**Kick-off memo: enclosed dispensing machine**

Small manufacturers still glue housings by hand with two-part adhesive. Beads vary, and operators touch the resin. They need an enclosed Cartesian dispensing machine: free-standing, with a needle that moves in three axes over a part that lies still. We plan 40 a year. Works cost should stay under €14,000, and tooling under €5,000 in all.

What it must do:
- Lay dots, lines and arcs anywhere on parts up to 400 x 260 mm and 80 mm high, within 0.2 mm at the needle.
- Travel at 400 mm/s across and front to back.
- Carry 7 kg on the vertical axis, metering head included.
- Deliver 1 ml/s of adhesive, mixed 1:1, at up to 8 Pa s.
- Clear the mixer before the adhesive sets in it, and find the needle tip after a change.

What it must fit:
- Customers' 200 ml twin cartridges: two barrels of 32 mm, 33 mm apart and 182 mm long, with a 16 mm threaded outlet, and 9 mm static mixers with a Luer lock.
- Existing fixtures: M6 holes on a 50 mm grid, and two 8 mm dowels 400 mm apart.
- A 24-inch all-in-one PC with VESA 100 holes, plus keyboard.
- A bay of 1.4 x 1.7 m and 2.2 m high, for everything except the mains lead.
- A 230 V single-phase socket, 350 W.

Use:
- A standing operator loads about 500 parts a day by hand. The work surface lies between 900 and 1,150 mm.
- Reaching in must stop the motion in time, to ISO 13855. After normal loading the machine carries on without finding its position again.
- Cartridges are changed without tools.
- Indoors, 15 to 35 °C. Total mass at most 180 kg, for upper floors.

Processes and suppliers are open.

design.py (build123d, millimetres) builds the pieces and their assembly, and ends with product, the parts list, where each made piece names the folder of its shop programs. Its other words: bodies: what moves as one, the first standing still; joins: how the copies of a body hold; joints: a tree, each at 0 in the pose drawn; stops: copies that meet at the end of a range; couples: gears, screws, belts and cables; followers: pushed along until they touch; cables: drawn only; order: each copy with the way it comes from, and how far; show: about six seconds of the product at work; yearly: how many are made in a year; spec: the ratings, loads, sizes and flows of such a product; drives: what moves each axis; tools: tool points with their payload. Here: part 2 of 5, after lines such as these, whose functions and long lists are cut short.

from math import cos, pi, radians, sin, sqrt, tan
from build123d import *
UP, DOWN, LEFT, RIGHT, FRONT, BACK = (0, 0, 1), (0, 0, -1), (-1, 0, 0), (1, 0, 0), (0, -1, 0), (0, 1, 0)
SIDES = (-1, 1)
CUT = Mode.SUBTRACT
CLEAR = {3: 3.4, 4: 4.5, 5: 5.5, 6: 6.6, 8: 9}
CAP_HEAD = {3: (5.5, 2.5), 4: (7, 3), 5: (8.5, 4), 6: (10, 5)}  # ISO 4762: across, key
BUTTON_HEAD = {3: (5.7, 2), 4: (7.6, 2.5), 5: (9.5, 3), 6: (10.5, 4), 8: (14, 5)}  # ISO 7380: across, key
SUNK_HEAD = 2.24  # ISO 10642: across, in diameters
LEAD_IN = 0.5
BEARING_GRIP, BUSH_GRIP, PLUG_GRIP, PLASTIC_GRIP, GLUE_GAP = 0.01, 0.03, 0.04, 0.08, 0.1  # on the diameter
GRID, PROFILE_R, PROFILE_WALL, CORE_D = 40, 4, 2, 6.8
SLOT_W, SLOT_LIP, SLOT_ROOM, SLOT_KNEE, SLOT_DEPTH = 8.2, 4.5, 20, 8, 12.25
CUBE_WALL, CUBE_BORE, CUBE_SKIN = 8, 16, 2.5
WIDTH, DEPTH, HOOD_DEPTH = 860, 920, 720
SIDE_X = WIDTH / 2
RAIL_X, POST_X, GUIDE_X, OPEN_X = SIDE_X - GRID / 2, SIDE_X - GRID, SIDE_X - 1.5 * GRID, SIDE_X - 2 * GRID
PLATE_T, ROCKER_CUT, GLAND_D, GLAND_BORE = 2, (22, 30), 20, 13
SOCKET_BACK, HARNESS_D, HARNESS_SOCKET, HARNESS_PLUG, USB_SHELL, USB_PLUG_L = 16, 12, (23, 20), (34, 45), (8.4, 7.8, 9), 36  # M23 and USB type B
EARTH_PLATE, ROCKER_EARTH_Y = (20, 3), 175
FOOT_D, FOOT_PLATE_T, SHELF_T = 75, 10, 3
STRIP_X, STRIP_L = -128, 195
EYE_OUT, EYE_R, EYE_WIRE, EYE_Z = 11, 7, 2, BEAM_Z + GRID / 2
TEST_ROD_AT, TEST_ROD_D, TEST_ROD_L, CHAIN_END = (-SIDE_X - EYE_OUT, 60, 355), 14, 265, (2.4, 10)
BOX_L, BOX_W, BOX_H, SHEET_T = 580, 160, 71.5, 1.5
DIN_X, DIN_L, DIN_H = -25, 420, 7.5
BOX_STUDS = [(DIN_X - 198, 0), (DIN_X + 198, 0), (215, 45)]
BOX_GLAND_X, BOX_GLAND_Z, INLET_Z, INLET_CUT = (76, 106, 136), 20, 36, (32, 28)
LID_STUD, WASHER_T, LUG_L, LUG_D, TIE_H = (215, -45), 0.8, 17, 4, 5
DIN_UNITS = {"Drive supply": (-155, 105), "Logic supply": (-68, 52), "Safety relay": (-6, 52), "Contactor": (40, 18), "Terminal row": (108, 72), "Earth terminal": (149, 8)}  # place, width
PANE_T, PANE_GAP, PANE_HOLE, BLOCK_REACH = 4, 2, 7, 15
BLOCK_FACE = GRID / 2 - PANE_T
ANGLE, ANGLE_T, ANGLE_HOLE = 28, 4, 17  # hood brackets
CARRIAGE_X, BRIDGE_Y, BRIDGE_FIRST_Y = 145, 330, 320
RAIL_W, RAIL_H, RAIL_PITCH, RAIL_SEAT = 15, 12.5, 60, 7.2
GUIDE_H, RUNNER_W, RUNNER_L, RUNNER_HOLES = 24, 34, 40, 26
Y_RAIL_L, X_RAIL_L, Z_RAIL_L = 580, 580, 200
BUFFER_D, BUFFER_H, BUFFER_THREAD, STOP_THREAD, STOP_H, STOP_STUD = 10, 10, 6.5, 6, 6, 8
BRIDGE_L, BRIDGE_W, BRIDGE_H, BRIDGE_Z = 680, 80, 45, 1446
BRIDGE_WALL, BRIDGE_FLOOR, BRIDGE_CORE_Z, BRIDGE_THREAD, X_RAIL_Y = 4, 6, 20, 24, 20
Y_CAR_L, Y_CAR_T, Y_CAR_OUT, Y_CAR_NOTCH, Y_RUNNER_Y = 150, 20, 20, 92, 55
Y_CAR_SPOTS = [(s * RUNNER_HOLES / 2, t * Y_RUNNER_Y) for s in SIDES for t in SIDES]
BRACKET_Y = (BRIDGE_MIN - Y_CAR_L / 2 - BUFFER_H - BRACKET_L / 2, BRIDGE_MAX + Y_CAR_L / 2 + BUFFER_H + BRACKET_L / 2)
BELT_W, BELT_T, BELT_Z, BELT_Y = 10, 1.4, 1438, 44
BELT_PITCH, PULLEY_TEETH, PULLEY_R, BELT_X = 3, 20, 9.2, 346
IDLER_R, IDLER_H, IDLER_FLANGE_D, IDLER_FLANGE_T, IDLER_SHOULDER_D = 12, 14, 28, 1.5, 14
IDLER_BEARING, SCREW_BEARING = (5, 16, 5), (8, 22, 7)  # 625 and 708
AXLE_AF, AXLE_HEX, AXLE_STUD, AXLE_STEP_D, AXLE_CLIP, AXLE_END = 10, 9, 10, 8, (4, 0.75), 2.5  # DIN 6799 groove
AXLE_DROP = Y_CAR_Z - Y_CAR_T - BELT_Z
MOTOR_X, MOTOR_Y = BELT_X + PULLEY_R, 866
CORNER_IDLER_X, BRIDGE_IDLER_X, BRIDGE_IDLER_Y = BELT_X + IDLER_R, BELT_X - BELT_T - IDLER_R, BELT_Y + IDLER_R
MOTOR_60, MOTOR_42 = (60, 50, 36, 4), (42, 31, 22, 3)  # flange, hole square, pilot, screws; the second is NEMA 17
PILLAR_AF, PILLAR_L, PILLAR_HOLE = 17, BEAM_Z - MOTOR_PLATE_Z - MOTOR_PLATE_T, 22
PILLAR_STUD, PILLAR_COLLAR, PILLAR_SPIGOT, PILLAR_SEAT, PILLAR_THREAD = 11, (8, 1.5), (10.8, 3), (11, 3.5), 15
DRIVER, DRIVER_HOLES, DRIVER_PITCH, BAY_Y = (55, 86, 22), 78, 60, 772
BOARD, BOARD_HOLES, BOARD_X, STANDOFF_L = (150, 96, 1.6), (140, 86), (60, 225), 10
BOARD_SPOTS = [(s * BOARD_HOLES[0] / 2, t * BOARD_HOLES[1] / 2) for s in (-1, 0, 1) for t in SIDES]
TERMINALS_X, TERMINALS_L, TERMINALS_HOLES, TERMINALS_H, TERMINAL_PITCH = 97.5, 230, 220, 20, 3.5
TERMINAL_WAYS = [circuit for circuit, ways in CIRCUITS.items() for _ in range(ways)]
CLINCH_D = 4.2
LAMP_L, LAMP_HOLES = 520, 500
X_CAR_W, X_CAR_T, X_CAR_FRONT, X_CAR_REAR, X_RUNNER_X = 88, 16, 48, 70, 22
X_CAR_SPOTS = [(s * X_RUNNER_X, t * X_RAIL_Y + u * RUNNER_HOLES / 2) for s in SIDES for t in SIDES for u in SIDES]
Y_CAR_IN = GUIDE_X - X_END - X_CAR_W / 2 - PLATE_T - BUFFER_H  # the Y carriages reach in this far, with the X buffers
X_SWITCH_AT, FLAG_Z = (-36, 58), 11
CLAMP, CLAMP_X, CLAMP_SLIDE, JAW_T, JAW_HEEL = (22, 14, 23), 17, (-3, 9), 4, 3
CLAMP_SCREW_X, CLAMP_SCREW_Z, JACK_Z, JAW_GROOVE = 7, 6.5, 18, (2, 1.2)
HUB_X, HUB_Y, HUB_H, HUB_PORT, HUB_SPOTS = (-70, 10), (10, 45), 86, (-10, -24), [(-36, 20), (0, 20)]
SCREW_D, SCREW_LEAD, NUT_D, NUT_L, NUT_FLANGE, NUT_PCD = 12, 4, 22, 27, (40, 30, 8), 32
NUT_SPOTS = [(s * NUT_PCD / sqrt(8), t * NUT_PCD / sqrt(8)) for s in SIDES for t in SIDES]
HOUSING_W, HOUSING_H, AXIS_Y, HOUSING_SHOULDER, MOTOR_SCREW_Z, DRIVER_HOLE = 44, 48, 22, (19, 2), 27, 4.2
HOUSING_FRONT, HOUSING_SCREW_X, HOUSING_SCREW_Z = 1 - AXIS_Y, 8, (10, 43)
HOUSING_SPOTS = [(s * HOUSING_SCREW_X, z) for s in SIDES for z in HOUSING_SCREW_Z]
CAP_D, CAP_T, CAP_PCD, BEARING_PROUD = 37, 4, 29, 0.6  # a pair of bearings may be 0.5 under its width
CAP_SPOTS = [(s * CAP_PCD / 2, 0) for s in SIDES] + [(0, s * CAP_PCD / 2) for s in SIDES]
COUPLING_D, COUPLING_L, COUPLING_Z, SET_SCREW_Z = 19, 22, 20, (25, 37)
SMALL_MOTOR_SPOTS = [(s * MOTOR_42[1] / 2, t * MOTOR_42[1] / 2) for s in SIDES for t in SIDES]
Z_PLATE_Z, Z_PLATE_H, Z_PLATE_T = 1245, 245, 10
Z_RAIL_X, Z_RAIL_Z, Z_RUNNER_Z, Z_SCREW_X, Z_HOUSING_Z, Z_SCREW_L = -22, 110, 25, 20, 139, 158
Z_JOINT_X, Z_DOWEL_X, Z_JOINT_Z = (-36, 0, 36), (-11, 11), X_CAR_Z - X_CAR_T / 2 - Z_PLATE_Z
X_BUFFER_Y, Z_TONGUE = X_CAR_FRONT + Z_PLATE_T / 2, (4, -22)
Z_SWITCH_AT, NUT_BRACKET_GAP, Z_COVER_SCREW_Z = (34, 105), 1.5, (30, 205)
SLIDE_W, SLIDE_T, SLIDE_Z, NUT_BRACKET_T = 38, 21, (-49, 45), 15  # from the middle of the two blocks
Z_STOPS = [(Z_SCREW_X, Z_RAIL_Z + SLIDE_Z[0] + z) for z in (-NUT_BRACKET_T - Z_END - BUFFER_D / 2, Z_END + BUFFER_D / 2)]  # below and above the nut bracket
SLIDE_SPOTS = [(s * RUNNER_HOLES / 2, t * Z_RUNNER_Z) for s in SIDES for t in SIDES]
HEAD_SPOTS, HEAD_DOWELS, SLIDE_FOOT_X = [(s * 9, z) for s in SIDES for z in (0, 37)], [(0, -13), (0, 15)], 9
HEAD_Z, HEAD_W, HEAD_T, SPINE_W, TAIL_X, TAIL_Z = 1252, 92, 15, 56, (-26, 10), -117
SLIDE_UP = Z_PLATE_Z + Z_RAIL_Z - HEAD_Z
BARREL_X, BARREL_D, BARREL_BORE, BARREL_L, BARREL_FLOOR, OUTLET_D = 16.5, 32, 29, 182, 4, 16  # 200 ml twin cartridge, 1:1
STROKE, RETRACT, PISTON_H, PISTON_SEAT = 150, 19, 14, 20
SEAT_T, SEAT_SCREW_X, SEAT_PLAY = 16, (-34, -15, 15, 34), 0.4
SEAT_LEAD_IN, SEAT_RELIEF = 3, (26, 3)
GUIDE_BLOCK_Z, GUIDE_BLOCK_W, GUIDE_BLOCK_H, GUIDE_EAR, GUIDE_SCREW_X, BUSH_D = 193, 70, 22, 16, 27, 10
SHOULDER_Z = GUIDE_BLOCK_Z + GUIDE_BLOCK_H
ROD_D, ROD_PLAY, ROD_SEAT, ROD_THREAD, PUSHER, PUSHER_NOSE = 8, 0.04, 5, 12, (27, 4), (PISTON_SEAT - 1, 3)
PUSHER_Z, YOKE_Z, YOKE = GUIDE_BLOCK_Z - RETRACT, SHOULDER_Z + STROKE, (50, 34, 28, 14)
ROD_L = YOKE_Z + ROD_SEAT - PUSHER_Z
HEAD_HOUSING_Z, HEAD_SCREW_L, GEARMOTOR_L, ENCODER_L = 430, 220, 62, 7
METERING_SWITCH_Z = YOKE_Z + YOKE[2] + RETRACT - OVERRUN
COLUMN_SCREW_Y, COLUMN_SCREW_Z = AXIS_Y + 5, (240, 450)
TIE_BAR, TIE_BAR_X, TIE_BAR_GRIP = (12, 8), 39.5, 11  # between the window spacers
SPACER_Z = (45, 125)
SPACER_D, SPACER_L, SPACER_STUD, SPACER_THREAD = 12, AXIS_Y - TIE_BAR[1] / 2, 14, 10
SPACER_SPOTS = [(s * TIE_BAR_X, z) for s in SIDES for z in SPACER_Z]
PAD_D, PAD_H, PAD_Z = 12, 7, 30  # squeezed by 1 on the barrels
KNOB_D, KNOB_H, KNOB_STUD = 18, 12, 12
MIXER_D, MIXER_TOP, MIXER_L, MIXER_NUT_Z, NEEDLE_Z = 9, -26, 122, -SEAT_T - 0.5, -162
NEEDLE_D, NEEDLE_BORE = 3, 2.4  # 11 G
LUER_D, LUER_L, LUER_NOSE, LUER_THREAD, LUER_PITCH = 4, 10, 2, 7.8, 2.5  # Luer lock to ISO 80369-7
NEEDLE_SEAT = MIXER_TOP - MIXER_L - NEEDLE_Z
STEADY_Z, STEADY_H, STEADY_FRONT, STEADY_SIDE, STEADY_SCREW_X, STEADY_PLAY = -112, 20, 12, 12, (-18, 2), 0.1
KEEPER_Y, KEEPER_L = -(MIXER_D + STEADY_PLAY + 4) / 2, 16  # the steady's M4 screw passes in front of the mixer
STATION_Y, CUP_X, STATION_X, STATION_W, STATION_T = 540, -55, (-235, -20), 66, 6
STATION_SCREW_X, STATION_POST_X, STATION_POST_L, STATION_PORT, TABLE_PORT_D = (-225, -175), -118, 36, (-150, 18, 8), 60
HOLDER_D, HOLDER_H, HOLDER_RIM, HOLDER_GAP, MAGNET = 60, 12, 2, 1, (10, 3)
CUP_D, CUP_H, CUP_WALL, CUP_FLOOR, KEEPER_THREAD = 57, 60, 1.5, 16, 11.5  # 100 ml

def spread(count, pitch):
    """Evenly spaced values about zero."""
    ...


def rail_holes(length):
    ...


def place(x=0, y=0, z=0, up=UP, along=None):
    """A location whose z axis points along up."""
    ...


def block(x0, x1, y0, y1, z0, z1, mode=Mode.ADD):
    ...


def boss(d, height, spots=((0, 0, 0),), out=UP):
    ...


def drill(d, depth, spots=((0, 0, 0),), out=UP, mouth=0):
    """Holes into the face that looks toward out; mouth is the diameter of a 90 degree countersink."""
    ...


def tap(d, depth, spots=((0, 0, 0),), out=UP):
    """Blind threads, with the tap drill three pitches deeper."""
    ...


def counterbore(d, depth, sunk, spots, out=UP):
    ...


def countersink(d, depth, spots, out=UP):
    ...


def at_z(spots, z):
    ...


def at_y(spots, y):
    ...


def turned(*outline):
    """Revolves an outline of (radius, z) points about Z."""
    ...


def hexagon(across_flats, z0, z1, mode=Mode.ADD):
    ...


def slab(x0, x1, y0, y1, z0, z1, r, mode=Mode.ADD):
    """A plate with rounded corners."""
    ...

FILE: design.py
def make_y_carriage():
    """Under two Y blocks, with one end of the bridge, two idlers and an X buffer on the finger that lies in front; +x is outward."""
    seat = BRIDGE_L / 2 - GUIDE_X
    with BuildPart() as carriage:
        with BuildSketch():
            with Locations((-Y_CAR_IN, 0)):
                Rectangle(Y_CAR_IN + Y_CAR_OUT, Y_CAR_L, align=(Align.MIN, Align.CENTER))
                Rectangle(Y_CAR_IN + seat, Y_CAR_NOTCH, align=(Align.MIN, Align.CENTER), mode=CUT)
            fillet(vertices().group_by(Axis.X)[0], 2)
            fillet([v for v in vertices() if v.X > seat - 1], 5.5)
        extrude(amount=-Y_CAR_T)
        tap(4, BUFFER_THREAD, [(-Y_CAR_IN, s * X_BUFFER_Y, -Y_CAR_T / 2) for s in SIDES], LEFT)
        counterbore(4, Y_CAR_T, 6, at_z(Y_CAR_SPOTS, -Y_CAR_T), DOWN)
        tap(6, AXLE_STUD + 2, [(BRIDGE_IDLER_X - GUIDE_X, s * BRIDGE_IDLER_Y, -Y_CAR_T) for s in SIDES], DOWN)
        drill(CLEAR[8], Y_CAR_OUT - seat, [(Y_CAR_OUT, s * X_RAIL_Y, -Y_CAR_T / 2) for s in SIDES], RIGHT)
    return carriage.part


def make_x_carriage():
    clamp_y = BELT_Y + CLAMP[1] / 2
    with BuildPart() as carriage:
        slab(-X_CAR_W / 2, X_CAR_W / 2, -X_CAR_FRONT, X_CAR_REAR, -X_CAR_T, 0, 2)
        counterbore(4, X_CAR_T, 6, at_z(X_CAR_SPOTS, -X_CAR_T), DOWN)
        tap(4, 10, at_z(HUB_SPOTS, -X_CAR_T), DOWN)
        drill(8, X_CAR_T, [(*X_SWITCH_AT, 0)])
        drill(CLEAR[5], X_CAR_T, [(-CLAMP_X, clamp_y, 0)])
        with BuildSketch():
            with Locations((CLAMP_X + sum(CLAMP_SLIDE) / 2, clamp_y)):
                SlotCenterToCenter(CLAMP_SLIDE[1] - CLAMP_SLIDE[0], CLEAR[5])
        extrude(amount=-X_CAR_T, mode=CUT)
        tap(5, 13, [(x, -X_CAR_FRONT, -X_CAR_T / 2) for x in Z_JOINT_X], FRONT)
        drill(3, 8, [(x, -X_CAR_FRONT, -X_CAR_T / 2) for x in Z_DOWEL_X], FRONT)
    return carriage.part


def make_belt_clamp():
    """The belt's back lies on its face y = 0."""
    w, d, h = CLAMP
    with BuildPart() as clamp:
        slab(-w / 2, w / 2, 0, d, 0, h, 1)
        tap(5, 10.5, [(0, d / 2, 0)], DOWN)
        drill(CLEAR[3], d, [(s * CLAMP_SCREW_X, 0, CLAMP_SCREW_Z) for s in SIDES], FRONT)
        drill(CLEAR[4], w, [(w / 2, d / 2 - 1, JACK_Z)], RIGHT)
    return clamp.part


def make_belt_jaw():
    """Rocks on its heel and presses the belt's teeth into its grooves."""
    w, _, h = CLAMP
    with BuildPart() as jaw:
        block(-w / 2, w / 2, -BELT_T - JAW_T, -BELT_T, 0.5, h)
        block(-w / 2, w / 2, -BELT_T, 0, 0.5, JAW_HEEL)
        with BuildSketch(Plane.XZ.offset(BELT_T)):
            with Locations(*[(x, h) for x in spread(7, BELT_PITCH)]):
                SlotCenterToCenter(2 * (BELT_W + 2), JAW_GROOVE[0], rotation=90)
        extrude(amount=JAW_GROOVE[1], mode=CUT)
        drill(3, JAW_T, [(s * CLAMP_SCREW_X, -BELT_T, CLAMP_SCREW_Z) for s in SIDES], BACK)
    return jaw.part


def make_z_plate():
    """Origin at the middle of its lower rear edge; the tongue below carries the lower stop pin."""
    t, half, (x, z) = Z_PLATE_T, X_CAR_W / 2, Z_TONGUE
    with BuildPart() as plate:
        with BuildSketch(Plane.XZ):
            Polygon((-half, 0), (x, 0), (x, z), (half, z), (half, Z_PLATE_H), (-half, Z_PLATE_H), align=None)
            fillet(vertices(), 5.5)
        extrude(amount=t)
        counterbore(5, t, 5.5, [(x, -t, Z_JOINT_Z) for x in Z_JOINT_X], FRONT)
        drill(3, t, [(x, 0, Z_JOINT_Z) for x in Z_DOWEL_X], BACK)
        drill(4, t, [(Z_RAIL_X, 0, Z_RAIL_Z + z) for z in rail_holes(Z_RAIL_L)], BACK)
        drill(STOP_THREAD, t, at_y(Z_STOPS, 0), BACK)
        drill(CLEAR[4], t, [(Z_SCREW_X + x, 0, Z_HOUSING_Z + z) for x, z in HOUSING_SPOTS], BACK)
        drill(8, t, at_y([Z_SWITCH_AT], 0), BACK)
        for s in SIDES:
            tap(4, 8, [(s * X_CAR_W / 2, -t / 2, z) for z in Z_COVER_SCREW_Z], (s, 0, 0))
    return plate.part


def make_z_slide():
    """Its face y = 0 lies on the two Z blocks; the head mounts on its front by four M5 and two dowels."""
    with BuildPart() as slide:
        block(-SLIDE_W / 2, SLIDE_W / 2, -SLIDE_T, 0, *SLIDE_Z)
        counterbore(4, SLIDE_T, 7, at_y(SLIDE_SPOTS, -SLIDE_T), FRONT)
        tap(5, 13, at_y(HEAD_SPOTS, -SLIDE_T), FRONT)
        drill(4, 8, at_y(HEAD_DOWELS, -SLIDE_T), FRONT)
        tap(5, 12, [(s * SLIDE_FOOT_X, -SLIDE_T / 2, SLIDE_Z[0]) for s in SIDES], DOWN)
    return slide.part


def make_nut_bracket():
    """Joins the Z slide to its ball nut and meets both Z stops; four holes let a driver through to the motor's screws. Origin on the screw's axis."""
    x, y, half = Z_RAIL_X - Z_SCREW_X, AXIS_Y - GUIDE_H, HOUSING_W / 2
    with BuildPart() as bracket:
        with BuildSketch():
            Polygon((x - SLIDE_W / 2, -AXIS_Y), (half, -AXIS_Y), (half, AXIS_Y - NUT_BRACKET_GAP), (-half, AXIS_Y - NUT_BRACKET_GAP), (-half, y), (x - SLIDE_W / 2, y), align=None)
            fillet(vertices(), 5.5)
        extrude(amount=NUT_BRACKET_T)
        drill(NUT_D, NUT_BRACKET_T, out=DOWN, mouth=NUT_D + 2 * LEAD_IN)
        drill(4, NUT_BRACKET_T, at_z(NUT_SPOTS, 0), DOWN)
        drill(DRIVER_HOLE, NUT_BRACKET_T, at_z(SMALL_MOTOR_SPOTS, 0), DOWN)
        drill(CLEAR[5], NUT_BRACKET_T, [(x + s * SLIDE_FOOT_X, y - SLIDE_T / 2, 0) for s in SIDES], DOWN)
    return bracket.part


def make_drive_housing():
    """Two 708 bearings below, the motor's pilot above; the beam coupling between them takes up any offset of the two seats. Origin on the lower bearing's face."""
    seat, (bore, shoulder), foot = 2 * SCREW_BEARING[2], HOUSING_SHOULDER, BEARING_PROUD
    with BuildPart() as housing:
        slab(-HOUSING_W / 2, HOUSING_W / 2, HOUSING_FRONT, AXIS_Y, foot, HOUSING_H, 2)
        drill(bore, HOUSING_H, out=DOWN)
        drill(SCREW_BEARING[1], seat - foot, [(0, 0, foot)], DOWN, SCREW_BEARING[1] + 2 * LEAD_IN)
        drill(MOTOR_42[2], HOUSING_H - seat - shoulder, [(0, 0, HOUSING_H)], mouth=MOTOR_42[2] + 2 * LEAD_IN)
        counterbore(3, HOUSING_H, MOTOR_SCREW_Z, at_z(SMALL_MOTOR_SPOTS, 0), DOWN)
        tap(3, 8.5, at_z(CAP_SPOTS, foot), DOWN)
        tap(4, 8, at_y(HOUSING_SPOTS, AXIS_Y), BACK)
        tap(4, 8.5, [(s * HOUSING_SCREW_X, HOUSING_FRONT, HOUSING_SCREW_Z[0]) for s in SIDES], FRONT)
        drill(8, -HOUSING_FRONT, [(0, HOUSING_FRONT, z) for z in SET_SCREW_Z], FRONT)
    return housing.part


def make_head_plate():
    """The head's spine, which shares the pistons' thrust with the tie bars and the front stay; origin on the needle line, at the cartridge's seat."""
    front, rear, t, top = AXIS_Y, AXIS_Y + HEAD_T, HEAD_T, HEAD_HOUSING_Z + HOUSING_H
    edge = [(HEAD_W / 2, -SEAT_T), (HEAD_W / 2, SHOULDER_Z), (SPINE_W / 2, SHOULDER_Z), (SPINE_W / 2, top)]
    with BuildPart() as plate:
        with BuildSketch(Plane.XZ.offset(-rear)):
            Polygon(*edge, *[(-x, z) for x, z in edge[::-1]], (TAIL_X[0], -SEAT_T), (TAIL_X[0], TAIL_Z), (TAIL_X[1], TAIL_Z), (TAIL_X[1], -SEAT_T), align=None)
            fillet(vertices(), 5.5)
        extrude(amount=t)
        counterbore(5, t, 5.5, [(Z_RAIL_X + x, front, SLIDE_UP + z) for x, z in HEAD_SPOTS], FRONT)
        drill(4, t, [(Z_RAIL_X + x, front, SLIDE_UP + z) for x, z in HEAD_DOWELS], FRONT)
        drill(5, t, at_y(SPACER_SPOTS, front), FRONT)
        drill(8, t, [(0, front, METERING_SWITCH_Z)], FRONT)
        counterbore(5, t, 5.5, [(x, rear, -SEAT_T / 2) for x in SEAT_SCREW_X], BACK)
        counterbore(5, t, 5.5, [(s * GUIDE_SCREW_X, rear, GUIDE_BLOCK_Z + GUIDE_BLOCK_H / 2) for s in SIDES], BACK)
        counterbore(4, t, t - Z_PLATE_T, [(x, rear, HEAD_HOUSING_Z + z) for x, z in HOUSING_SPOTS], BACK)
        counterbore(4, t, 5, [(x, rear, STEADY_Z + STEADY_H / 2) for x in STEADY_SCREW_X], BACK)
        for s in SIDES:
            tap(4, 8, [(s * SPINE_W / 2, COLUMN_SCREW_Y, z) for z in COLUMN_SCREW_Z], (s, 0, 0))
    return plate.part


def open_slot(d, play, front, lead_in, z0, z1):
    """A slot with a flared mouth in the front, whose round end stops a tube of diameter d on the needle line."""
    flare = sqrt(2) * ((d + play) / 2 + lead_in)
    with BuildSketch(Plane.XY.offset(z0)) as slot:
        with Locations((0, -AXIS_Y - play / 2)):
            SlotCenterToCenter(2 * AXIS_Y, d + play, rotation=90)
        with Locations((0, -front)):
            Rectangle(flare, flare, rotation=45)
    extrude(slot.sketch, z1 - z0, mode=CUT)


def make_cartridge_seat():
    """The ramp on its front edge lifts a cartridge that comes in low, and the channel below clears the mixer's nut of one that comes in high."""
    (width, depth), c = SEAT_RELIEF, SEAT_LEAD_IN
    with BuildPart() as seat:
        slab(-HEAD_W / 2, HEAD_W / 2, -AXIS_Y, AXIS_Y, -SEAT_T, 0, 3)
        open_slot(OUTLET_D, SEAT_PLAY, AXIS_Y, c, -SEAT_T, 0)
        with BuildSketch(Plane.YZ):
            Polygon((-AXIS_Y, -c), (c - AXIS_Y, 0), (-AXIS_Y, 0), align=None)
        extrude(amount=HEAD_W, both=True, mode=CUT)
        block(-width / 2, width / 2, -AXIS_Y, AXIS_Y, -SEAT_T, depth - SEAT_T, CUT)
        tap(5, 13, [(x, AXIS_Y, -SEAT_T / 2) for x in SEAT_SCREW_X], BACK)
        counterbore(4, SEAT_T, SEAT_T - TIE_BAR_GRIP, [(s * TIE_BAR_X, 0, -SEAT_T) for s in SIDES], DOWN)
    return seat.part


def make_tie_bar():
    """Stands beside the cartridge in the plane of the thrust, from the seat to the guide block, so that the head plate is hardly bent."""
    w, d = TIE_BAR
    with BuildPart() as bar:
        block(-w / 2, w / 2, -d / 2, d / 2, 0, GUIDE_BLOCK_Z)
        tap(4, 11, out=DOWN)
        tap(4, 11, [(0, 0, GUIDE_BLOCK_Z)])
        drill(CLEAR[5], d, [(0, -d / 2, z) for z in SPACER_Z], FRONT)
    return bar.part


def make_guide_block():
    """Its two ears take the tie bars."""
    edge = [(GUIDE_BLOCK_W / 2, HOUSING_FRONT), (HEAD_W / 2, -GUIDE_EAR / 2), (HEAD_W / 2, GUIDE_EAR / 2), (GUIDE_BLOCK_W / 2, AXIS_Y)]
    with BuildPart() as guide:
        with BuildSketch():
            Polygon(*edge, *[(-x, y) for x, y in edge[::-1]], align=None)
            fillet(vertices(), 3)
        extrude(amount=GUIDE_BLOCK_H)
        counterbore(4, GUIDE_BLOCK_H, GUIDE_BLOCK_H - TIE_BAR_GRIP, [(s * TIE_BAR_X, 0, GUIDE_BLOCK_H) for s in SIDES])
        tap(4, 8.5, [(s * HOUSING_SCREW_X, HOUSING_FRONT, GUIDE_BLOCK_H / 2) for s in SIDES], FRONT)
        drill(BUSH_D, GUIDE_BLOCK_H, [(s * BARREL_X, 0, GUIDE_BLOCK_H) for s in SIDES], mouth=BUSH_D + 2 * LEAD_IN)
        drill(SCREW_D + 2, GUIDE_BLOCK_H, out=DOWN)
        tap(5, 13, [(s * GUIDE_SCREW_X, AXIS_Y, GUIDE_BLOCK_H / 2) for s in SIDES], BACK)
    return guide.part


def make_yoke():
    """Its corners are cut back to let a key reach the motor's screws."""
    w, d, h, corner_cut = YOKE
    with BuildPart() as yoke:
        with BuildSketch():
            Rectangle(w, d)
            chamfer(vertices(), corner_cut)
        extrude(amount=h)
        drill(NUT_D, h, [(0, 0, h)], mouth=NUT_D + 2 * LEAD_IN)
        tap(4, 10, at_z(NUT_SPOTS, h))
        counterbore(4, h, 11, [(s * BARREL_X, 0, h) for s in SIDES])
        drill(ROD_D, ROD_SEAT, [(s * BARREL_X, 0, 0) for s in SIDES], DOWN)
    return yoke.part


def make_mixer_steady():
    """The knurled screw shuts the slot in front of the mixer and seats on its own head, so it can't crush the tube."""
    with BuildPart() as steady:
        slab(TAIL_X[0], STEADY_SIDE, -STEADY_FRONT, AXIS_Y, 0, STEADY_H, 2)
        open_slot(MIXER_D, STEADY_PLAY, STEADY_FRONT, 1.5, 0, STEADY_H)
        tap(4, 8, [(x, AXIS_Y, STEADY_H / 2) for x in STEADY_SCREW_X], BACK)
        drill(4, STEADY_SIDE, [(STEADY_SIDE, KEEPER_Y, STEADY_H / 2)], RIGHT)
    return steady.part


def make_station_plate():
    """Origin on the purge cup's axis."""
    t = STATION_T
    with BuildPart() as plate:
        slab(STATION_X[0] - CUP_X, STATION_X[1] - CUP_X, -STATION_W / 2, STATION_W / 2, 0, t, 4)
        drill(MOTOR_42[2], t, out=DOWN, mouth=MOTOR_42[2] + 2 * LEAD_IN)
        countersink(3, t, at_z(SMALL_MOTOR_SPOTS, t))
        countersink(8, t, [(STATION_POST_X - CUP_X, 0, 0)], DOWN)
        drill(CLEAR[6], t, [(x - CUP_X, 0, t) for x in STATION_SCREW_X])
        drill(STATION_PORT[2], t, [(STATION_PORT[0] - CUP_X, STATION_PORT[1], t)])
    return plate.part


# ---------------------------------------------------------------- turned pieces, about z


def make_pillar():
    """From hexagon bar: an M6 stud and a collar that keys in the slot above, a spigot for the motor plate below."""
    (spigot, low), (collar, high), c = PILLAR_SPIGOT, PILLAR_COLLAR, LEAD_IN
    neck, end = PILLAR_L + high, PILLAR_L + PILLAR_STUD
    with BuildPart() as pillar:
        turned((0, -low), (spigot / 2 - c, -low), (spigot / 2, c - low), (spigot / 2, PILLAR_L), (collar / 2, PILLAR_L), (collar / 2, neck),
               (2.3, neck), (2.3, neck + 2), (3, neck + 2), (3, end - 0.7), (2.3, end), (0, end))
        hexagon(PILLAR_AF, 0, PILLAR_L)
        tap(6, PILLAR_THREAD, [(0, 0, -low)], DOWN)
    return pillar.part


def make_idler():
    """Hangs by its shoulder on two 625 bearings; origin at the middle of the belt."""
    half, flange = IDLER_H / 2, IDLER_FLANGE_D / 2
    inner = half - IDLER_FLANGE_T
    with BuildPart() as idler:
        turned((0, -half), (flange, -half), (flange, -inner), (IDLER_R, -inner), (IDLER_R, inner), (flange, inner), (flange, half), (0, half))
        drill(IDLER_SHOULDER_D, IDLER_H, [(0, 0, half)])
        drill(IDLER_BEARING[1] - BEARING_GRIP, half + IDLER_BEARING[2], [(0, 0, -half)], DOWN, IDLER_BEARING[1] + 2 * LEAD_IN)
    return idler.part


def make_idler_axle():
    """From hexagon bar: M6 stud above, bearing journal and clip groove below."""
    r, c, (groove, width) = IDLER_BEARING[0] / 2, LEAD_IN, AXLE_CLIP
    top, low = IDLER_BEARING[2] - AXLE_DROP, -IDLER_BEARING[2] - AXLE_DROP
    end = low - AXLE_END
    with BuildPart() as axle:
        turned((0, end), (r - c, end), (r, end + c), (r, low - width), (groove / 2, low - width), (groove / 2, low), (r, low), (r, top), (AXLE_STEP_D / 2, top),
               (AXLE_STEP_D / 2, 0), (2.3, 0), (2.3, 2), (3, 2), (3, AXLE_STUD - 0.7), (2.3, AXLE_STUD), (0, AXLE_STUD))
        hexagon(AXLE_AF, -AXLE_HEX, 0)
    return axle.part


def make_push_rod():
    r, c = (ROD_D - ROD_PLAY) / 2, LEAD_IN
    with BuildPart() as rod:
        turned((0, 0), (r - c, 0), (r, c), (r, ROD_L - c), (r - c, ROD_L), (0, ROD_L))
        tap(4, ROD_THREAD, out=DOWN)
        tap(4, ROD_THREAD, [(0, 0, ROD_L)])
    return rod.part


def make_pusher():
    """Its nose finds the piston's recess and leaves it freely, so the cartridge comes out with its pistons; origin on its top face."""
    (d, t), (nose, length), c = PUSHER, PUSHER_NOSE, LEAD_IN
    with BuildPart() as pusher:
        turned((0, 0), (d / 2, 0), (d / 2, -t), (nose / 2, -t), (nose / 2, c - t - length), (nose / 2 - c, -t - length), (0, -t - length))
        countersink(4, t + length, [(0, 0, -t - length)], DOWN)
    return pusher.part


def stud_m5(length):
    """An M5 stud below z = 0, with its relief, as the start of an outline."""
    return (0, -length), (1.9, -length), (2.5, 0.6 - length), (2.5, -2), (1.9, -2), (1.9, 0)


def make_window_spacer():
    """Two in a row, with a tie bar between them, carry each corner of the window."""
    r, c = SPACER_D / 2, LEAD_IN
    with BuildPart() as spacer:
        turned(*stud_m5(SPACER_STUD), (r, 0), (r, SPACER_L - c), (r - c, SPACER_L), (0, SPACER_L))
        tap(5, SPACER_THREAD, [(0, 0, SPACER_L)])
    return spacer.part


def make_thumb_screw():
    r = KNOB_D / 2
    with BuildPart() as screw:
        turned(*stud_m5(KNOB_STUD), (r - 1, 0), (r, 1), (r, KNOB_H - 1), (r - 1, KNOB_H), (0, KNOB_H))
    return screw.part


def make_cup_holder():
    """Sits on the purge motor's shaft, with a magnet in its floor."""
    floor = HOLDER_H - HOLDER_RIM
    with BuildPart() as holder:
        boss(HOLDER_D, HOLDER_H)
        drill(CUP_D + 0.4, HOLDER_RIM, [(0, 0, HOLDER_H)])
        drill(MAGNET[0] + GLUE_GAP, MAGNET[1], [(0, 0, floor)])
        drill(5, HOLDER_H, out=DOWN)
        drill(3.4, HOLDER_D / 2 - 10, [(0, -HOLDER_D / 2, 3.5)], FRONT)
        drill(3, HOLDER_D / 2, [(0, -HOLDER_D / 2, 3.5)], FRONT)
    return holder.part


def make_purge_cup():
    with BuildPart() as cup:
        boss(CUP_D, CUP_H)
        drill(CUP_D - 2 * CUP_WALL, CUP_H - CUP_FLOOR, [(0, 0, CUP_H)])
        tap(4, KEEPER_THREAD, out=DOWN)  # for the steel screw that the holder's magnet pulls on
        drill(4, 3, out=DOWN, mouth=SUNK_HEAD * 4)
    return cup.part


# ---------------------------------------------------------------- circuit boards


def bare_board():
    w, d, t = BOARD
    block(-w / 2, w / 2, -d / 2, d / 2, 0, t)
    drill(3.2, t, at_z(BOARD_SPOTS, t))


def make_controller_board():
    with BuildPart() as board:
        bare_board()
    return board.part


def make_interface_card():
    with BuildPart() as board:
        bare_board()
    return board.part


# ---------------------------------------------------------------- standard parts


def shank(d, length, top=0):
    c = min(0.12 * d, 0.6)
    return (0, -length), (d / 2 - c, -length), (d / 2, c - length), (d / 2, top)


def make_cap_screw(d, length):
    across, key = CAP_HEAD[d]
    with BuildPart() as screw:
        turned(*shank(d, length), (across / 2, 0), (across / 2, 0.9 * d), (0.45 * across, d), (0, d))
        hexagon(key, 0.45 * d, d, CUT)
    return screw.part


def make_button_screw(d, length):
    (across, key), h = BUTTON_HEAD[d], 0.55 * d
    with BuildPart() as screw:
        turned(*shank(d, length), (across / 2, 0), (across / 2, 0.15 * h), (0.43 * across, 0.6 * h), (0.62 * key, h), (0, h))
        hexagon(key, 0.35 * h, h, CUT)
    return screw.part


def make_sunk_screw(d, length):
    head = SUNK_HEAD * d / 2
    with BuildPart() as screw:
        turned(*shank(d, length, d / 2 - head), (head, 0), (0, 0))
        hexagon(BUTTON_HEAD[d][1], -0.44 * d, 0, CUT)
    return screw.part


def make_set_screw(d, length):
    with BuildPart() as screw:
        turned(*shank(d, length), (0, 0))
        hexagon(d / 2, -0.52 * d, 0, CUT)
    return screw.part


def make_knurled_screw():
    """DIN 653, M4."""
    with BuildPart() as screw:
        turned(*shank(4, KEEPER_L), (7.6, 0), (8, 0.4), (8, 3.1), (7.6, 3.5), (0, 3.5))
    return screw.part


def make_window_pad():
    with BuildPart() as pad:
        turned((0, -PAD_H), (PAD_D / 2 - 1, -PAD_H), (PAD_D / 2, 0), (0, 0))
    return pad.part


def make_nut(d, across_flats, height):
    with BuildPart() as nut:
        hexagon(across_flats, 0, height)
        drill(d, height, out=DOWN)
    return nut.part


def make_lock_nut():
    """M4, with a nylon insert."""
    with BuildPart() as nut:
        hexagon(7, 0, 3.2)
        turned((0, 3.2), (3.3, 3.2), (2.8, 5), (0, 5))
        drill(4, 5, out=DOWN)
    return nut.part


def make_dowel(d, length):
    c = 0.1 * d
    with BuildPart() as pin:
        turned((0, 0), (d / 2 - c, 0), (d / 2, c), (d / 2, length - c), (d / 2 - c, length), (0, length))
    return pin.part


def make_sleeve(d, bore, length):
    with BuildPart() as sleeve:
        boss(d, length)
        if bore:
            drill(bore, length, out=DOWN)
    return sleeve.part


def make_e_clip():
    with BuildPart() as clip:
        boss(9, 0.7)
        drill(AXLE_CLIP[0], 0.7, out=DOWN)
        block(0, 5, -1.67, 1.67, 0, 0.7, CUT)
    return clip.part


def race_radius(bore, outside):
    return bore / 2 + 0.16 * (outside - bore)


def make_inner_ring(bore, outside, width):
    with BuildPart() as ring:
        boss(2 * race_radius(bore, outside), width)
        drill(bore, width, out=DOWN)
    return ring.part


def make_outer_ring(bore, outside, width):
    """With its balls and seals, which lie 0.3 behind the faces."""
    r0, r2 = race_radius(bore, outside) + 0.03, outside / 2
    r1 = r2 - 0.16 * (outside - bore)
    with BuildPart() as ring:
        turned((r0, 0.3), (r1, 0.3), (r1, 0), (r2, 0), (r2, width), (r1, width), (r1, width - 0.3), (r0, width - 0.3))
    return ring.part


# ---------------------------------------------------------------- bought fittings of the frame


def hammer_head(neck_top):
    """Goes into a slot lengthwise and turns a quarter under its lips; x runs along the slot."""
    boss(16, 5, [(0, 0, -SLOT_LIP - 5)])
    for s in SIDES:
        block(*sorted((s * 3.9, s * 8)), -8, 8, -SLOT_LIP - 5, -SLOT_LIP, CUT)
    boss(7.6, SLOT_LIP + neck_top, [(0, 0, -SLOT_LIP)])


def make_hammer_nut(d):
    with BuildPart() as nut:
        hammer_head(-2)
        drill(d, 10)
    return nut.part


def make_pane_block():
    """A quarter-turn block with an M5 nut in the face that carries the pane."""
    with BuildPart() as part:
        with BuildSketch(Plane.YZ):
            Polygon((-8, 0), (BLOCK_FACE, 0), (BLOCK_FACE, 27), (2, 27), (-8, 10), align=None)
        extrude(amount=12, both=True)
        hammer_head(0)
        drill(5, 11, [(0, BLOCK_FACE, BLOCK_REACH)], BACK)
    return part.part


def make_cable_holder():
    """Snaps behind the lips of a slot, and has a tunnel for a cable tie; the tie is not drawn."""
    with BuildPart() as holder:
        block(-7, 7, -7, 7, 0, TIE_H)
        block(-2.5, 2.5, -7, 7, 1.5, TIE_H - 1.5, CUT)
        leg = [(SLOT_W / 2, 0), (SLOT_W / 2, -SLOT_LIP), (SLOT_W / 2 + 0.5, -SLOT_LIP), (SLOT_W / 2 - 0.5, -SLOT_LIP - 3), (SLOT_W / 2 - 1.2, -SLOT_LIP - 3), (SLOT_W / 2 - 1.2, 0)]
        with BuildSketch(Plane.YZ):
            Polygon(*leg[::-1], align=None)
            mirror(about=Plane.YZ)
        extrude(amount=5, both=True)
    return holder.part


def make_corner_cube():
    """Three profiles meet its faces -x, -y and -z."""
    low, high = -GRID / 2, GRID / 2 - CUBE_SKIN
    with BuildPart() as cube:
        block(low, high, low, high, low, high)
        for out in (RIGHT, BACK, UP):
            spot = [tuple(high * v for v in out)]
            drill(CUBE_BORE, high - low - CUBE_WALL, spot, out)
            drill(8.5, high - low, spot, out)
    return cube.part


def make_corner_cap():
    half = GRID / 2
    with BuildPart() as cap:
        block(-half, half, -half, half, -half, half)
        fillet([e for e in cap.edges() if sum(v > half - 1 for v in e.center()) == 2], PROFILE_R)
        block(-half, half - CUBE_SKIN, -half, half - CUBE_SKIN, -half, half - CUBE_SKIN, CUT)
        boss(CUBE_BORE + PLASTIC_GRIP, 5, [(0, 0, half - CUBE_SKIN)], DOWN)
    return cap.part


def make_hood_bracket():
    with BuildPart() as bracket:
        with BuildSketch(Plane.YZ):
            Polygon((0, 0), (ANGLE, 0), (ANGLE, ANGLE_T), (ANGLE_T, ANGLE), (0, ANGLE), align=None)
        extrude(amount=ANGLE / 2, both=True)
        block(3 - ANGLE / 2, ANGLE / 2 - 3, ANGLE_T, ANGLE, ANGLE_T, ANGLE, CUT)
        drill(CLEAR[6], ANGLE_T, [(0, ANGLE_HOLE, 0)], DOWN)
        drill(CLEAR[6], ANGLE_T, [(0, 0, ANGLE_HOLE)], FRONT)
    return bracket.part


def make_levelling_foot():
    r = FOOT_D / 2
    with BuildPart() as foot:
        turned((0, 0), (r, 0), (r, 6), (r - 6, 10), (13, 19), (11, 24), (5, 24), (5, 80), (0, 80))
        hexagon(14, 24, 30)
    return foot.part


def make_gland(d=GLAND_D, bore=GLAND_BORE):
    """Thread toward -z."""
    with BuildPart() as gland:
        turned((0, -8), (d / 2, -8), (d / 2, 12), (d / 2 - 2, 17), (0, 17))
        hexagon(d + 4, 0, 4)
        hexagon(d + 2, 6, 12)
        drill(bore, 25, [(0, 0, 17)])
    return gland.part


def bulkhead():
    """What a panel socket has behind z = 0, a thread for a gland's lock nut, and its flange."""
    turned((0, -SOCKET_BACK), (8, -SOCKET_BACK), (8, -8), (GLAND_D / 2, -8), (GLAND_D / 2, 0), (0, 0))
    hexagon(GLAND_D + 5, 0, 4)


def make_harness_socket():
    with BuildPart() as socket:
        bulkhead()
        boss(*HARNESS_SOCKET)
    return socket.part


def make_harness_plug():
    """Angled toward +y, with its coupling nut."""
    (d, length), (elbow, reach) = HARNESS_SOCKET, HARNESS_PLUG
    with BuildPart() as plug:
        turned((d / 2, 8), (d / 2 + 2, 8), (d / 2 + 2, length + 2), (d / 2, length + 2), (d / 2, elbow + d / 2 - 2), (d / 2 - 2, elbow + d / 2), (0, elbow + d / 2), (0, length), (d / 2, length))
        boss(d - 3, reach, [(0, 0, elbow)], BACK)
    return plug.part


def make_usb_socket():
    w, h, depth = USB_SHELL
    with BuildPart() as socket:
        bulkhead()
        slab(-w / 2, w / 2, -h / 2, h / 2, 4 - depth, 4, 1, CUT)
    return socket.part


def make_usb_plug():
    w, h, depth = USB_SHELL
    with BuildPart() as plug:
        slab(-w / 2, w / 2, -(h + PLUG_GRIP) / 2, (h + PLUG_GRIP) / 2, 4 - depth, 4, 1)
        slab(-6, 6, -5.5, 5.5, 4, USB_PLUG_L - 10, 2)
        boss(7, 10, [(0, 0, USB_PLUG_L - 10)])
    return plug.part


def make_earthing_plate():
    """Bridges the slot under an earth lug; the teeth on its underside are not drawn."""
    half, t = EARTH_PLATE[0] / 2, EARTH_PLATE[1]
    with BuildPart() as plate:
        slab(-half, half, -half, half, 0, t, 2)
        drill(6.4, t, out=DOWN)
    return plate.part


def make_cable_bush(hole, wall):
    """Snaps into a hole in a wall so thick; the flange lies above z = 0."""
    r = hole / 2
    with BuildPart() as bush:
        turned((r - 1, 1), (r + 0.75, 1), (r + 0.75, 0), (r - 0.05, 0), (r - 0.05, -wall), (r + 0.4, -wall), (r - 0.4, -wall - 3), (r - 1, -wall - 3))
    return bush.part


def snap_in(w, h, depth, sheet):
    """The body of a panel part behind z = 0, with two barbs behind the sheet."""
    block(0.1 - w / 2, w / 2 - 0.1, 0.1 - h / 2, h / 2 - 0.1, -depth, 0)
    with BuildSketch(Plane.YZ) as barbs:
        Polygon((h / 2 + 0.5, -sheet), (-h / 2 - 0.5, -sheet), (0.5 - h / 2, -sheet - 6), (h / 2 - 0.5, -sheet - 6), align=None)
    extrude(barbs.sketch, 4, both=True)


def make_main_switch():
    w, h = ROCKER_CUT
    with BuildPart() as switch:
        snap_in(w, h, 22, PLATE_T)
        slab(-w / 2 - 1.5, w / 2 + 1.5, -h / 2 - 1.5, h / 2 + 1.5, 0, 2, 1.5)
        with BuildSketch(Plane.YZ):
            Polygon((2 - h / 2, 2), (h / 2 - 2, 2), (h / 2 - 2, 3), (0, 3.5), (2 - h / 2, 7), align=None)
        extrude(amount=w / 2 - 2, both=True)
    return switch.part


def make_eye_screw():
    with BuildPart() as screw:
        turned(*shank(6, 10), (7, 0), (7, 4), (0, 4))
        with Locations(place(0, 0, EYE_OUT, BACK)):
            Torus(EYE_R, EYE_WIRE)
    return screw.part

def make_spacer(length):
    """Hexagon, tapped M4 at both ends."""
    with BuildPart() as spacer:
        hexagon(8, 0, length)
        drill(4, 12, out=DOWN)
        drill(4, 12, [(0, 0, length)])
    return spacer.part


def make_test_rod():
    r = TEST_ROD_D / 2
    with BuildPart() as rod:
        turned((0, 0), (r - 1, 0), (r, 1), (r, TEST_ROD_L - 1), (r - 1, TEST_ROD_L), (0, TEST_ROD_L))
        drill(*CHAIN_END, [(0, 0, TEST_ROD_L)])
    return rod.part


def make_test_rod_chain():
    """From the rod's top to a ring in the eye screw; the beads are drawn as one strand."""
    ring, wire = 6, 0.7
    centre = EYE_Z + EYE_WIRE + wire - ring - TEST_ROD_AT[2] - TEST_ROD_L
    with BuildPart() as chain:
        boss(CHAIN_END[0], centre - ring + 0.3)
        boss(*CHAIN_END, out=DOWN)
        with Locations(place(0, 0, centre, RIGHT)):
            Torus(ring, wire)
    return chain.part


# ---------------------------------------------------------------- bought parts of the axes


def rail_section(grow=0):
    w, h = RAIL_W / 2 + grow, RAIL_H + grow
    flank = [(w, 0), (w, 5), (w - 1.5, 6.5), (w - 1.5, 8), (w, 9.5), (w, h - 1), (w - 1, h)]
    with BuildSketch(Plane.YZ) as section:
        Polygon(*flank, *[(-y, z) for y, z in flank[::-1]], align=None)
    return section.sketch


def make_guide_rail(length):
    with BuildPart() as rail:
        extrude(rail_section(), length / 2, both=True)
        spots = [(x, 0, RAIL_H) for x in rail_holes(length)]
        drill(CLEAR[4], RAIL_H, spots)
        drill(7.5, RAIL_H - RAIL_SEAT, spots)
    return rail.part


def make_guide_runner():
    """A steel block between two wiper caps; origin at the foot of its rail."""
    with BuildPart() as runner:
        block(-12, 12, -RUNNER_W / 2, RUNNER_W / 2, 4.5, GUIDE_H)
        block(-RUNNER_L / 2, RUNNER_L / 2, -RUNNER_W / 2, RUNNER_W / 2, 4.5, GUIDE_H - 0.5)
        extrude(rail_section(0.04), RUNNER_L / 2, both=True, mode=CUT)
        drill(4, 8, [(0, s * RUNNER_HOLES / 2, GUIDE_H) for s in SIDES])
    return runner.part


def make_buffer():
    with BuildPart() as buffer:
        boss(BUFFER_D, BUFFER_H)
        boss(4, 5, out=DOWN)
    return buffer.part


def make_stop_pin():
    """A steel pin in a urethane jacket, which is struck from the side."""
    with BuildPart() as pin:
        boss(BUFFER_D, STOP_H)
        boss(STOP_THREAD, STOP_STUD, out=DOWN)
        hexagon(4, STOP_H - 3, STOP_H, CUT)
    return pin.part


def make_stepper(size, length, shaft, neck=0, tail=0):
    """The case, with its flange on z = 0; neck is the length of a planetary gear or a brake in front, tail that of a brake or an encoder behind."""
    flange, square, pilot, screw = size
    with BuildPart() as motor:
        block(-flange / 2, flange / 2, -flange / 2, flange / 2, -length, 0)
        chamfer(motor.edges().filter_by(Axis.Z), flange / 14)
        for z in (-neck - 8, tail + 8 - length):
            block(-flange, flange, -flange, flange, z - 0.4, z + 0.4, CUT)
            boss(flange - 1, 0.8, [(0, 0, z - 0.4)])
        boss(pilot - 0.04, 2)
        drill(screw, 2 * screw - 0.5, [(s * square / 2, t * square / 2, 0) for s in SIDES for t in SIDES])
        drill(shaft + 0.1, 24, [(0, 0, 2)])
    return motor.part


def make_motor_shaft(d, length):
    """With a flat toward -y."""
    with BuildPart() as shaft:
        turned((0, -21.9), (d / 2, -21.9), (d / 2, length - LEAD_IN), (d / 2 - LEAD_IN, length), (0, length))
        block(-d, d, -d, 0.5 - d / 2, 4, length, CUT)
    return shaft.part


def make_pulley():
    """Origin at the middle of the belt; the hub is below."""
    half = BELT_W / 2 + 0.5
    with BuildPart() as pulley:
        with BuildSketch():
            Circle(PULLEY_R)
            with PolarLocations(PULLEY_R - 0.25, PULLEY_TEETH):
                Circle(0.95, mode=CUT)
        extrude(amount=half, both=True)
        boss(2 * PULLEY_R + 5, 1, [(0, 0, half), (0, 0, -half - 1)])
        boss(18, 8, [(0, 0, -half - 1)], DOWN)
        drill(8, 30, [(0, 0, half + 1)])
        drill(3, 9, [(0, -9, -half - 5)], FRONT)
    return pulley.part


def belt_outline(grow):
    """One face of the H belt, seen from above."""
    dx, dy = CORNER_IDLER_X - MOTOR_X, MOTOR_Y - BRACKET_Y[0]
    lean = 2 * Vector(dx, dy).get_angle(Vector(0, 1))
    with BuildSketch() as outline:
        with BuildLine():
            rear = CenterArc((MOTOR_X, MOTOR_Y), PULLEY_R + grow, lean, 180 - lean)
            front = CenterArc((CORNER_IDLER_X, BRACKET_Y[0]), IDLER_R + grow, 180, 180 + lean)
            Line(rear @ 1, front @ 0)
            Line(front @ 1, rear @ 0)
        make_face()
        mirror(about=Plane.YZ)
        with Locations((0, BRIDGE_Y)):
            Rectangle(2 * BELT_X, 2 * (BELT_Y + IDLER_R))
        with Locations(*[(0, BRIDGE_Y + s * BRIDGE_IDLER_Y) for s in SIDES]):
            SlotCenterToCenter(2 * BRIDGE_IDLER_X, 2 * (IDLER_R + BELT_T - grow), mode=CUT)
    return outline.sketch


def make_belt_length(x0, x1, y0, y1):
    """One belt runs in an H. Its lengths that keep their shape are pieces on the links which carry them, without teeth, and its spans are belt_spans()."""
    with BuildPart() as belt:
        extrude(belt_outline(BELT_T), BELT_W / 2, both=True)
        extrude(belt_outline(0), BELT_W / 2, both=True, mode=CUT)
        block(x0, x1, y0, y1, -BELT_W, BELT_W, Mode.INTERSECT)
    return belt.part


def make_belt_side_length():
    """Round the pulley, forward and round the corner idler."""
    with BuildPart() as belt:
        add(make_belt_length(BELT_X - 2 * BELT_T, SIDE_X, 0, DEPTH))
        block(0, BELT_X + BELT_T, BRACKET_Y[0], MOTOR_Y, -BELT_W, BELT_W, CUT)
    return belt.part


def make_belt_end(side):
    """What lies between a clamp and its jaw."""
    x = CARRIAGE_X + side * CLAMP_X
    return make_belt_length(x - CLAMP[0] / 2, x + CLAMP[0] / 2, BRIDGE_Y, DEPTH)


def make_ball_screw(length):
    """Origin at its shoulder: 8 mm journal, M8 x 1 and a 6 mm end with a flat."""
    r, seat = SCREW_D / 2, 2 * SCREW_BEARING[2]
    end = COUPLING_Z + COUPLING_L / 2
    with BuildPart() as screw:
        turned((0, -length), (r - 1, -length), (r, 1 - length), (r, 0), (4, 0), (4, seat + 5), (3.5, seat + 5.5), (3, seat + 5.5), (3, end - 0.5), (2.5, end), (0, end))
        block(-3, 3, -3, -2.5, COUPLING_Z + 1, end, CUT)
    return screw.part


def make_ball_nut():
    """The flange lies below z = 0."""
    d, flats, t = NUT_FLANGE
    with BuildPart() as nut:
        boss(d, t, out=DOWN)
        block(-d, d, -flats / 2, flats / 2, -t, 0, Mode.INTERSECT)
        boss(NUT_D - 0.04, NUT_L)
        drill(SCREW_D + 0.08, NUT_L + t, [(0, 0, NUT_L)])
        drill(CLEAR[4], t, at_z(NUT_SPOTS, 0))
    return nut.part


def make_coupling():
    with BuildPart() as coupling:
        boss(COUPLING_D, COUPLING_L)
        drill(5, COUPLING_L, out=DOWN)
        drill(6, COUPLING_L / 2, out=DOWN)
        drill(3, COUPLING_D / 2, [(0, -COUPLING_D / 2, z - COUPLING_Z) for z in SET_SCREW_Z], FRONT)
    return coupling.part


def make_plug_box():
    """Takes the conduit at its rear and hands its cores on by keyed plugs."""
    with BuildPart() as box:
        slab(*HUB_X, *HUB_Y, -HUB_H, 0, 4)
        boss(18, 8, at_y([HUB_PORT], HUB_Y[1]), BACK)
        boss(12, 10, [(HUB_X[1], sum(HUB_Y) / 2, z) for z in (-15, -33, -51, -69)], RIGHT)
        counterbore(4, HUB_H, HUB_H - 8, at_z(HUB_SPOTS, -HUB_H), DOWN)
    return box.part


# ---------------------------------------------------------------- what the head consumes


def make_cartridge():
    spots = [(s * BARREL_X, 0, 0) for s in SIDES]
    with BuildPart() as cartridge:
        boss(BARREL_D, BARREL_L, spots)
        block(-2, 2, -4, 4, 0, BARREL_L)
        slab(-BARREL_X - BARREL_D / 2, BARREL_X + BARREL_D / 2, -AXIS_Y, AXIS_Y, BARREL_L - 3, BARREL_L, 8)
        boss(OUTLET_D, -MIXER_TOP, out=DOWN)
        drill(BARREL_BORE, BARREL_L - BARREL_FLOOR, [(x, 0, BARREL_L) for x, _, _ in spots])
        drill(4, 5 - MIXER_TOP, [(s * 3, 0, MIXER_TOP) for s in SIDES], DOWN)
    return cartridge.part


def make_piston():
    with BuildPart() as piston:
        boss(BARREL_BORE - 0.06, PISTON_H, out=DOWN)
        drill(PISTON_SEAT, 4)
    return piston.part


def make_mixer():
    """Ends in a male Luer cone inside a threaded collar; the cone is drawn as a cylinder and the elements are left out."""
    r, end, bore, cone, collar = MIXER_D / 2, -MIXER_L, NEEDLE_BORE / 2, LUER_D / 2, LUER_THREAD / 2
    mouth, root = end + LUER_NOSE, end + LUER_L + 0.5
    with BuildPart() as mixer:
        turned((5.5, 0), (3.2, -8), (3.2, root + 8), (bore, root + 2), (bore, end), (cone, end), (cone, root), (collar, root), (collar, mouth), (r + 0.5, mouth), (r + 0.5, root + 2),
               (r, root + 6), (r, -9), (5.5, -6), (5.5, -3), (7, -3), (7, 0))
    return mixer.part


def make_mixer_nut():
    lip = MIXER_TOP - 3 - MIXER_NUT_Z
    with BuildPart() as nut:
        turned((OUTLET_D / 2, 0), (OUTLET_D / 2, lip), (5.7, lip), (5.7, lip - 3), (9, lip - 3), (11, lip), (11, 0))
        with PolarLocations(11, 6):
            Box(2, 3, -lip, align=(Align.CENTER, Align.CENTER, Align.MAX))
    return nut.part


def make_needle():
    """Cannula and Luer hub, which screws into the mixer's collar; origin at the tip."""
    seat, bore, r, cone, rim = NEEDLE_SEAT, NEEDLE_BORE / 2, NEEDLE_D / 2, LUER_D / 2, LUER_THREAD / 2
    with BuildPart() as needle:
        turned((bore, 0), (r, 0), (r, seat - 4), (3, seat), (3, seat + LUER_NOSE), (rim, seat + LUER_NOSE), (rim, seat + LUER_L), (cone, seat + LUER_L), (cone, seat), (bore, seat - 1))
    return needle.part


# ---------------------------------------------------------------- bought electrics


def make_din_rail():
    """EN 60715, 35 x 7.5."""
    edge = [(13.5, 0), (13.5, DIN_H - 1), (17.5, DIN_H - 1), (17.5, DIN_H), (12.5, DIN_H), (12.5, 1)]
    with BuildPart() as rail:
        with BuildSketch(Plane.YZ):
            Polygon(*edge, *[(-y, z) for y, z in edge[::-1]], align=None)
        extrude(amount=DIN_L / 2, both=True)
        drill(CLEAR[4], 1, [(x - DIN_X, y, 1) for x, y in BOX_STUDS[:2]])
    return rail.part


def make_din_unit(name, height=55):
    """A housing to DIN 43880 with a terminal shoulder on each side; origin on the top of the rail."""
    half = DIN_UNITS[name][1] / 2
    with BuildPart() as unit:
        block(-half, half, -45, 45, -4, height - 20)
        block(-half, half, -22.5, 22.5, 0, height)
        block(-half, half, -17.5, 17.5, -1, 0, CUT)
        block(-half, half, -16.9, 16.9, -4, 0, CUT)
        drill(4, 4, [(x, s * 36, height - 20) for x in spread(int(half // 4), 7.5) for s in SIDES])
    return unit.part


def make_earth_lug(d, bore):
    """A ring terminal whose crimp barrel points to -y."""
    with BuildPart() as lug:
        boss(d, WASHER_T)
        block(-1.5, 1.5, -10, 0, 0, WASHER_T)
        boss(LUG_D, LUG_L - 9, [(0, -9, LUG_D / 2 + 0.1)], FRONT)
        drill(bore, WASHER_T, out=DOWN)
    return lug.part


def make_clinch_nut():
    with BuildPart() as nut:
        boss(6.3, 1.5)
        boss(CLINCH_D, 0.9, out=DOWN)
        drill(3, 2.4, [(0, 0, 1.5)])
    return nut.part


def make_mains_inlet():
    """IEC 60320 C14."""
    w, h = INLET_CUT
    with BuildPart() as inlet:
        snap_in(w, h, 50, SHEET_T)
        slab(-w / 2 - 2, w / 2 + 2, -h / 2 - 2, h / 2 + 2, 0, 2, 2)
        slab(-11.5, 11.5, -8, 8, -14, 2, 3, CUT)
    return inlet.part


def make_mains_plug():
    with BuildPart() as plug:
        slab(-11.5, 11.5, -8, 8, -14, 2, 3)
        slab(-14, 14, -10, 10, 2, 30, 4)
        boss(11, 16, [(0, 0, 30)])
    return plug.part


def make_socket_strip():
    """Origin on the slot that it is screwed to."""
    with BuildPart() as strip:
        slab(-STRIP_L / 2, STRIP_L / 2, -44, 12, 0, 44, 3)
        slab(-STRIP_L / 2 - 20, STRIP_L / 2 + 20, -10, 10, 0, 2, 3)
        drill(39, 18, [(x, -16, 44) for x in spread(3, 55)])
        drill(CLEAR[5], 2, [(s * (STRIP_L / 2 + 11), 0, 2) for s in SIDES])
    return strip.part


def make_driver():
    w, d, h = DRIVER
    with BuildPart() as driver:
        block(-w / 2, w / 2, -d / 2, d / 2, 0, 3)
        block(-w / 2, w / 2, 9 - d / 2, d / 2 - 9, 3, h)
        for s in SIDES:
            block(4 - w / 2, w / 2 - 4, s * 25 - 5, s * 25 + 5, h, h + 8)
        drill(CLEAR[3], 3, [(0, s * DRIVER_HOLES / 2, 3) for s in SIDES])
    return driver.part


def make_terminal_strip():
    half = TERMINALS_L / 2
    with BuildPart() as strip:
        block(-half, half, -12, 12, 0, 3)
        block(10 - half, half - 10, -12, 12, 3, TERMINALS_H)
        drill(2.5, 4, [(x, s * 6, TERMINALS_H) for x in spread(len(TERMINAL_WAYS), TERMINAL_PITCH) for s in SIDES])
        drill(CLEAR[3], 3, [(s * TERMINALS_HOLES / 2, 0, 3) for s in SIDES])
    return strip.part


def make_lamp():
    with BuildPart() as lamp:
        block(-LAMP_L / 2, LAMP_L / 2, -10, 10, 0, 2)
        block(20 - LAMP_L / 2, LAMP_L / 2 - 20, -10, 10, 2, 12)
        drill(CLEAR[5], 2, [(s * LAMP_HOLES / 2, 0, 2) for s in SIDES])
    return lamp.part
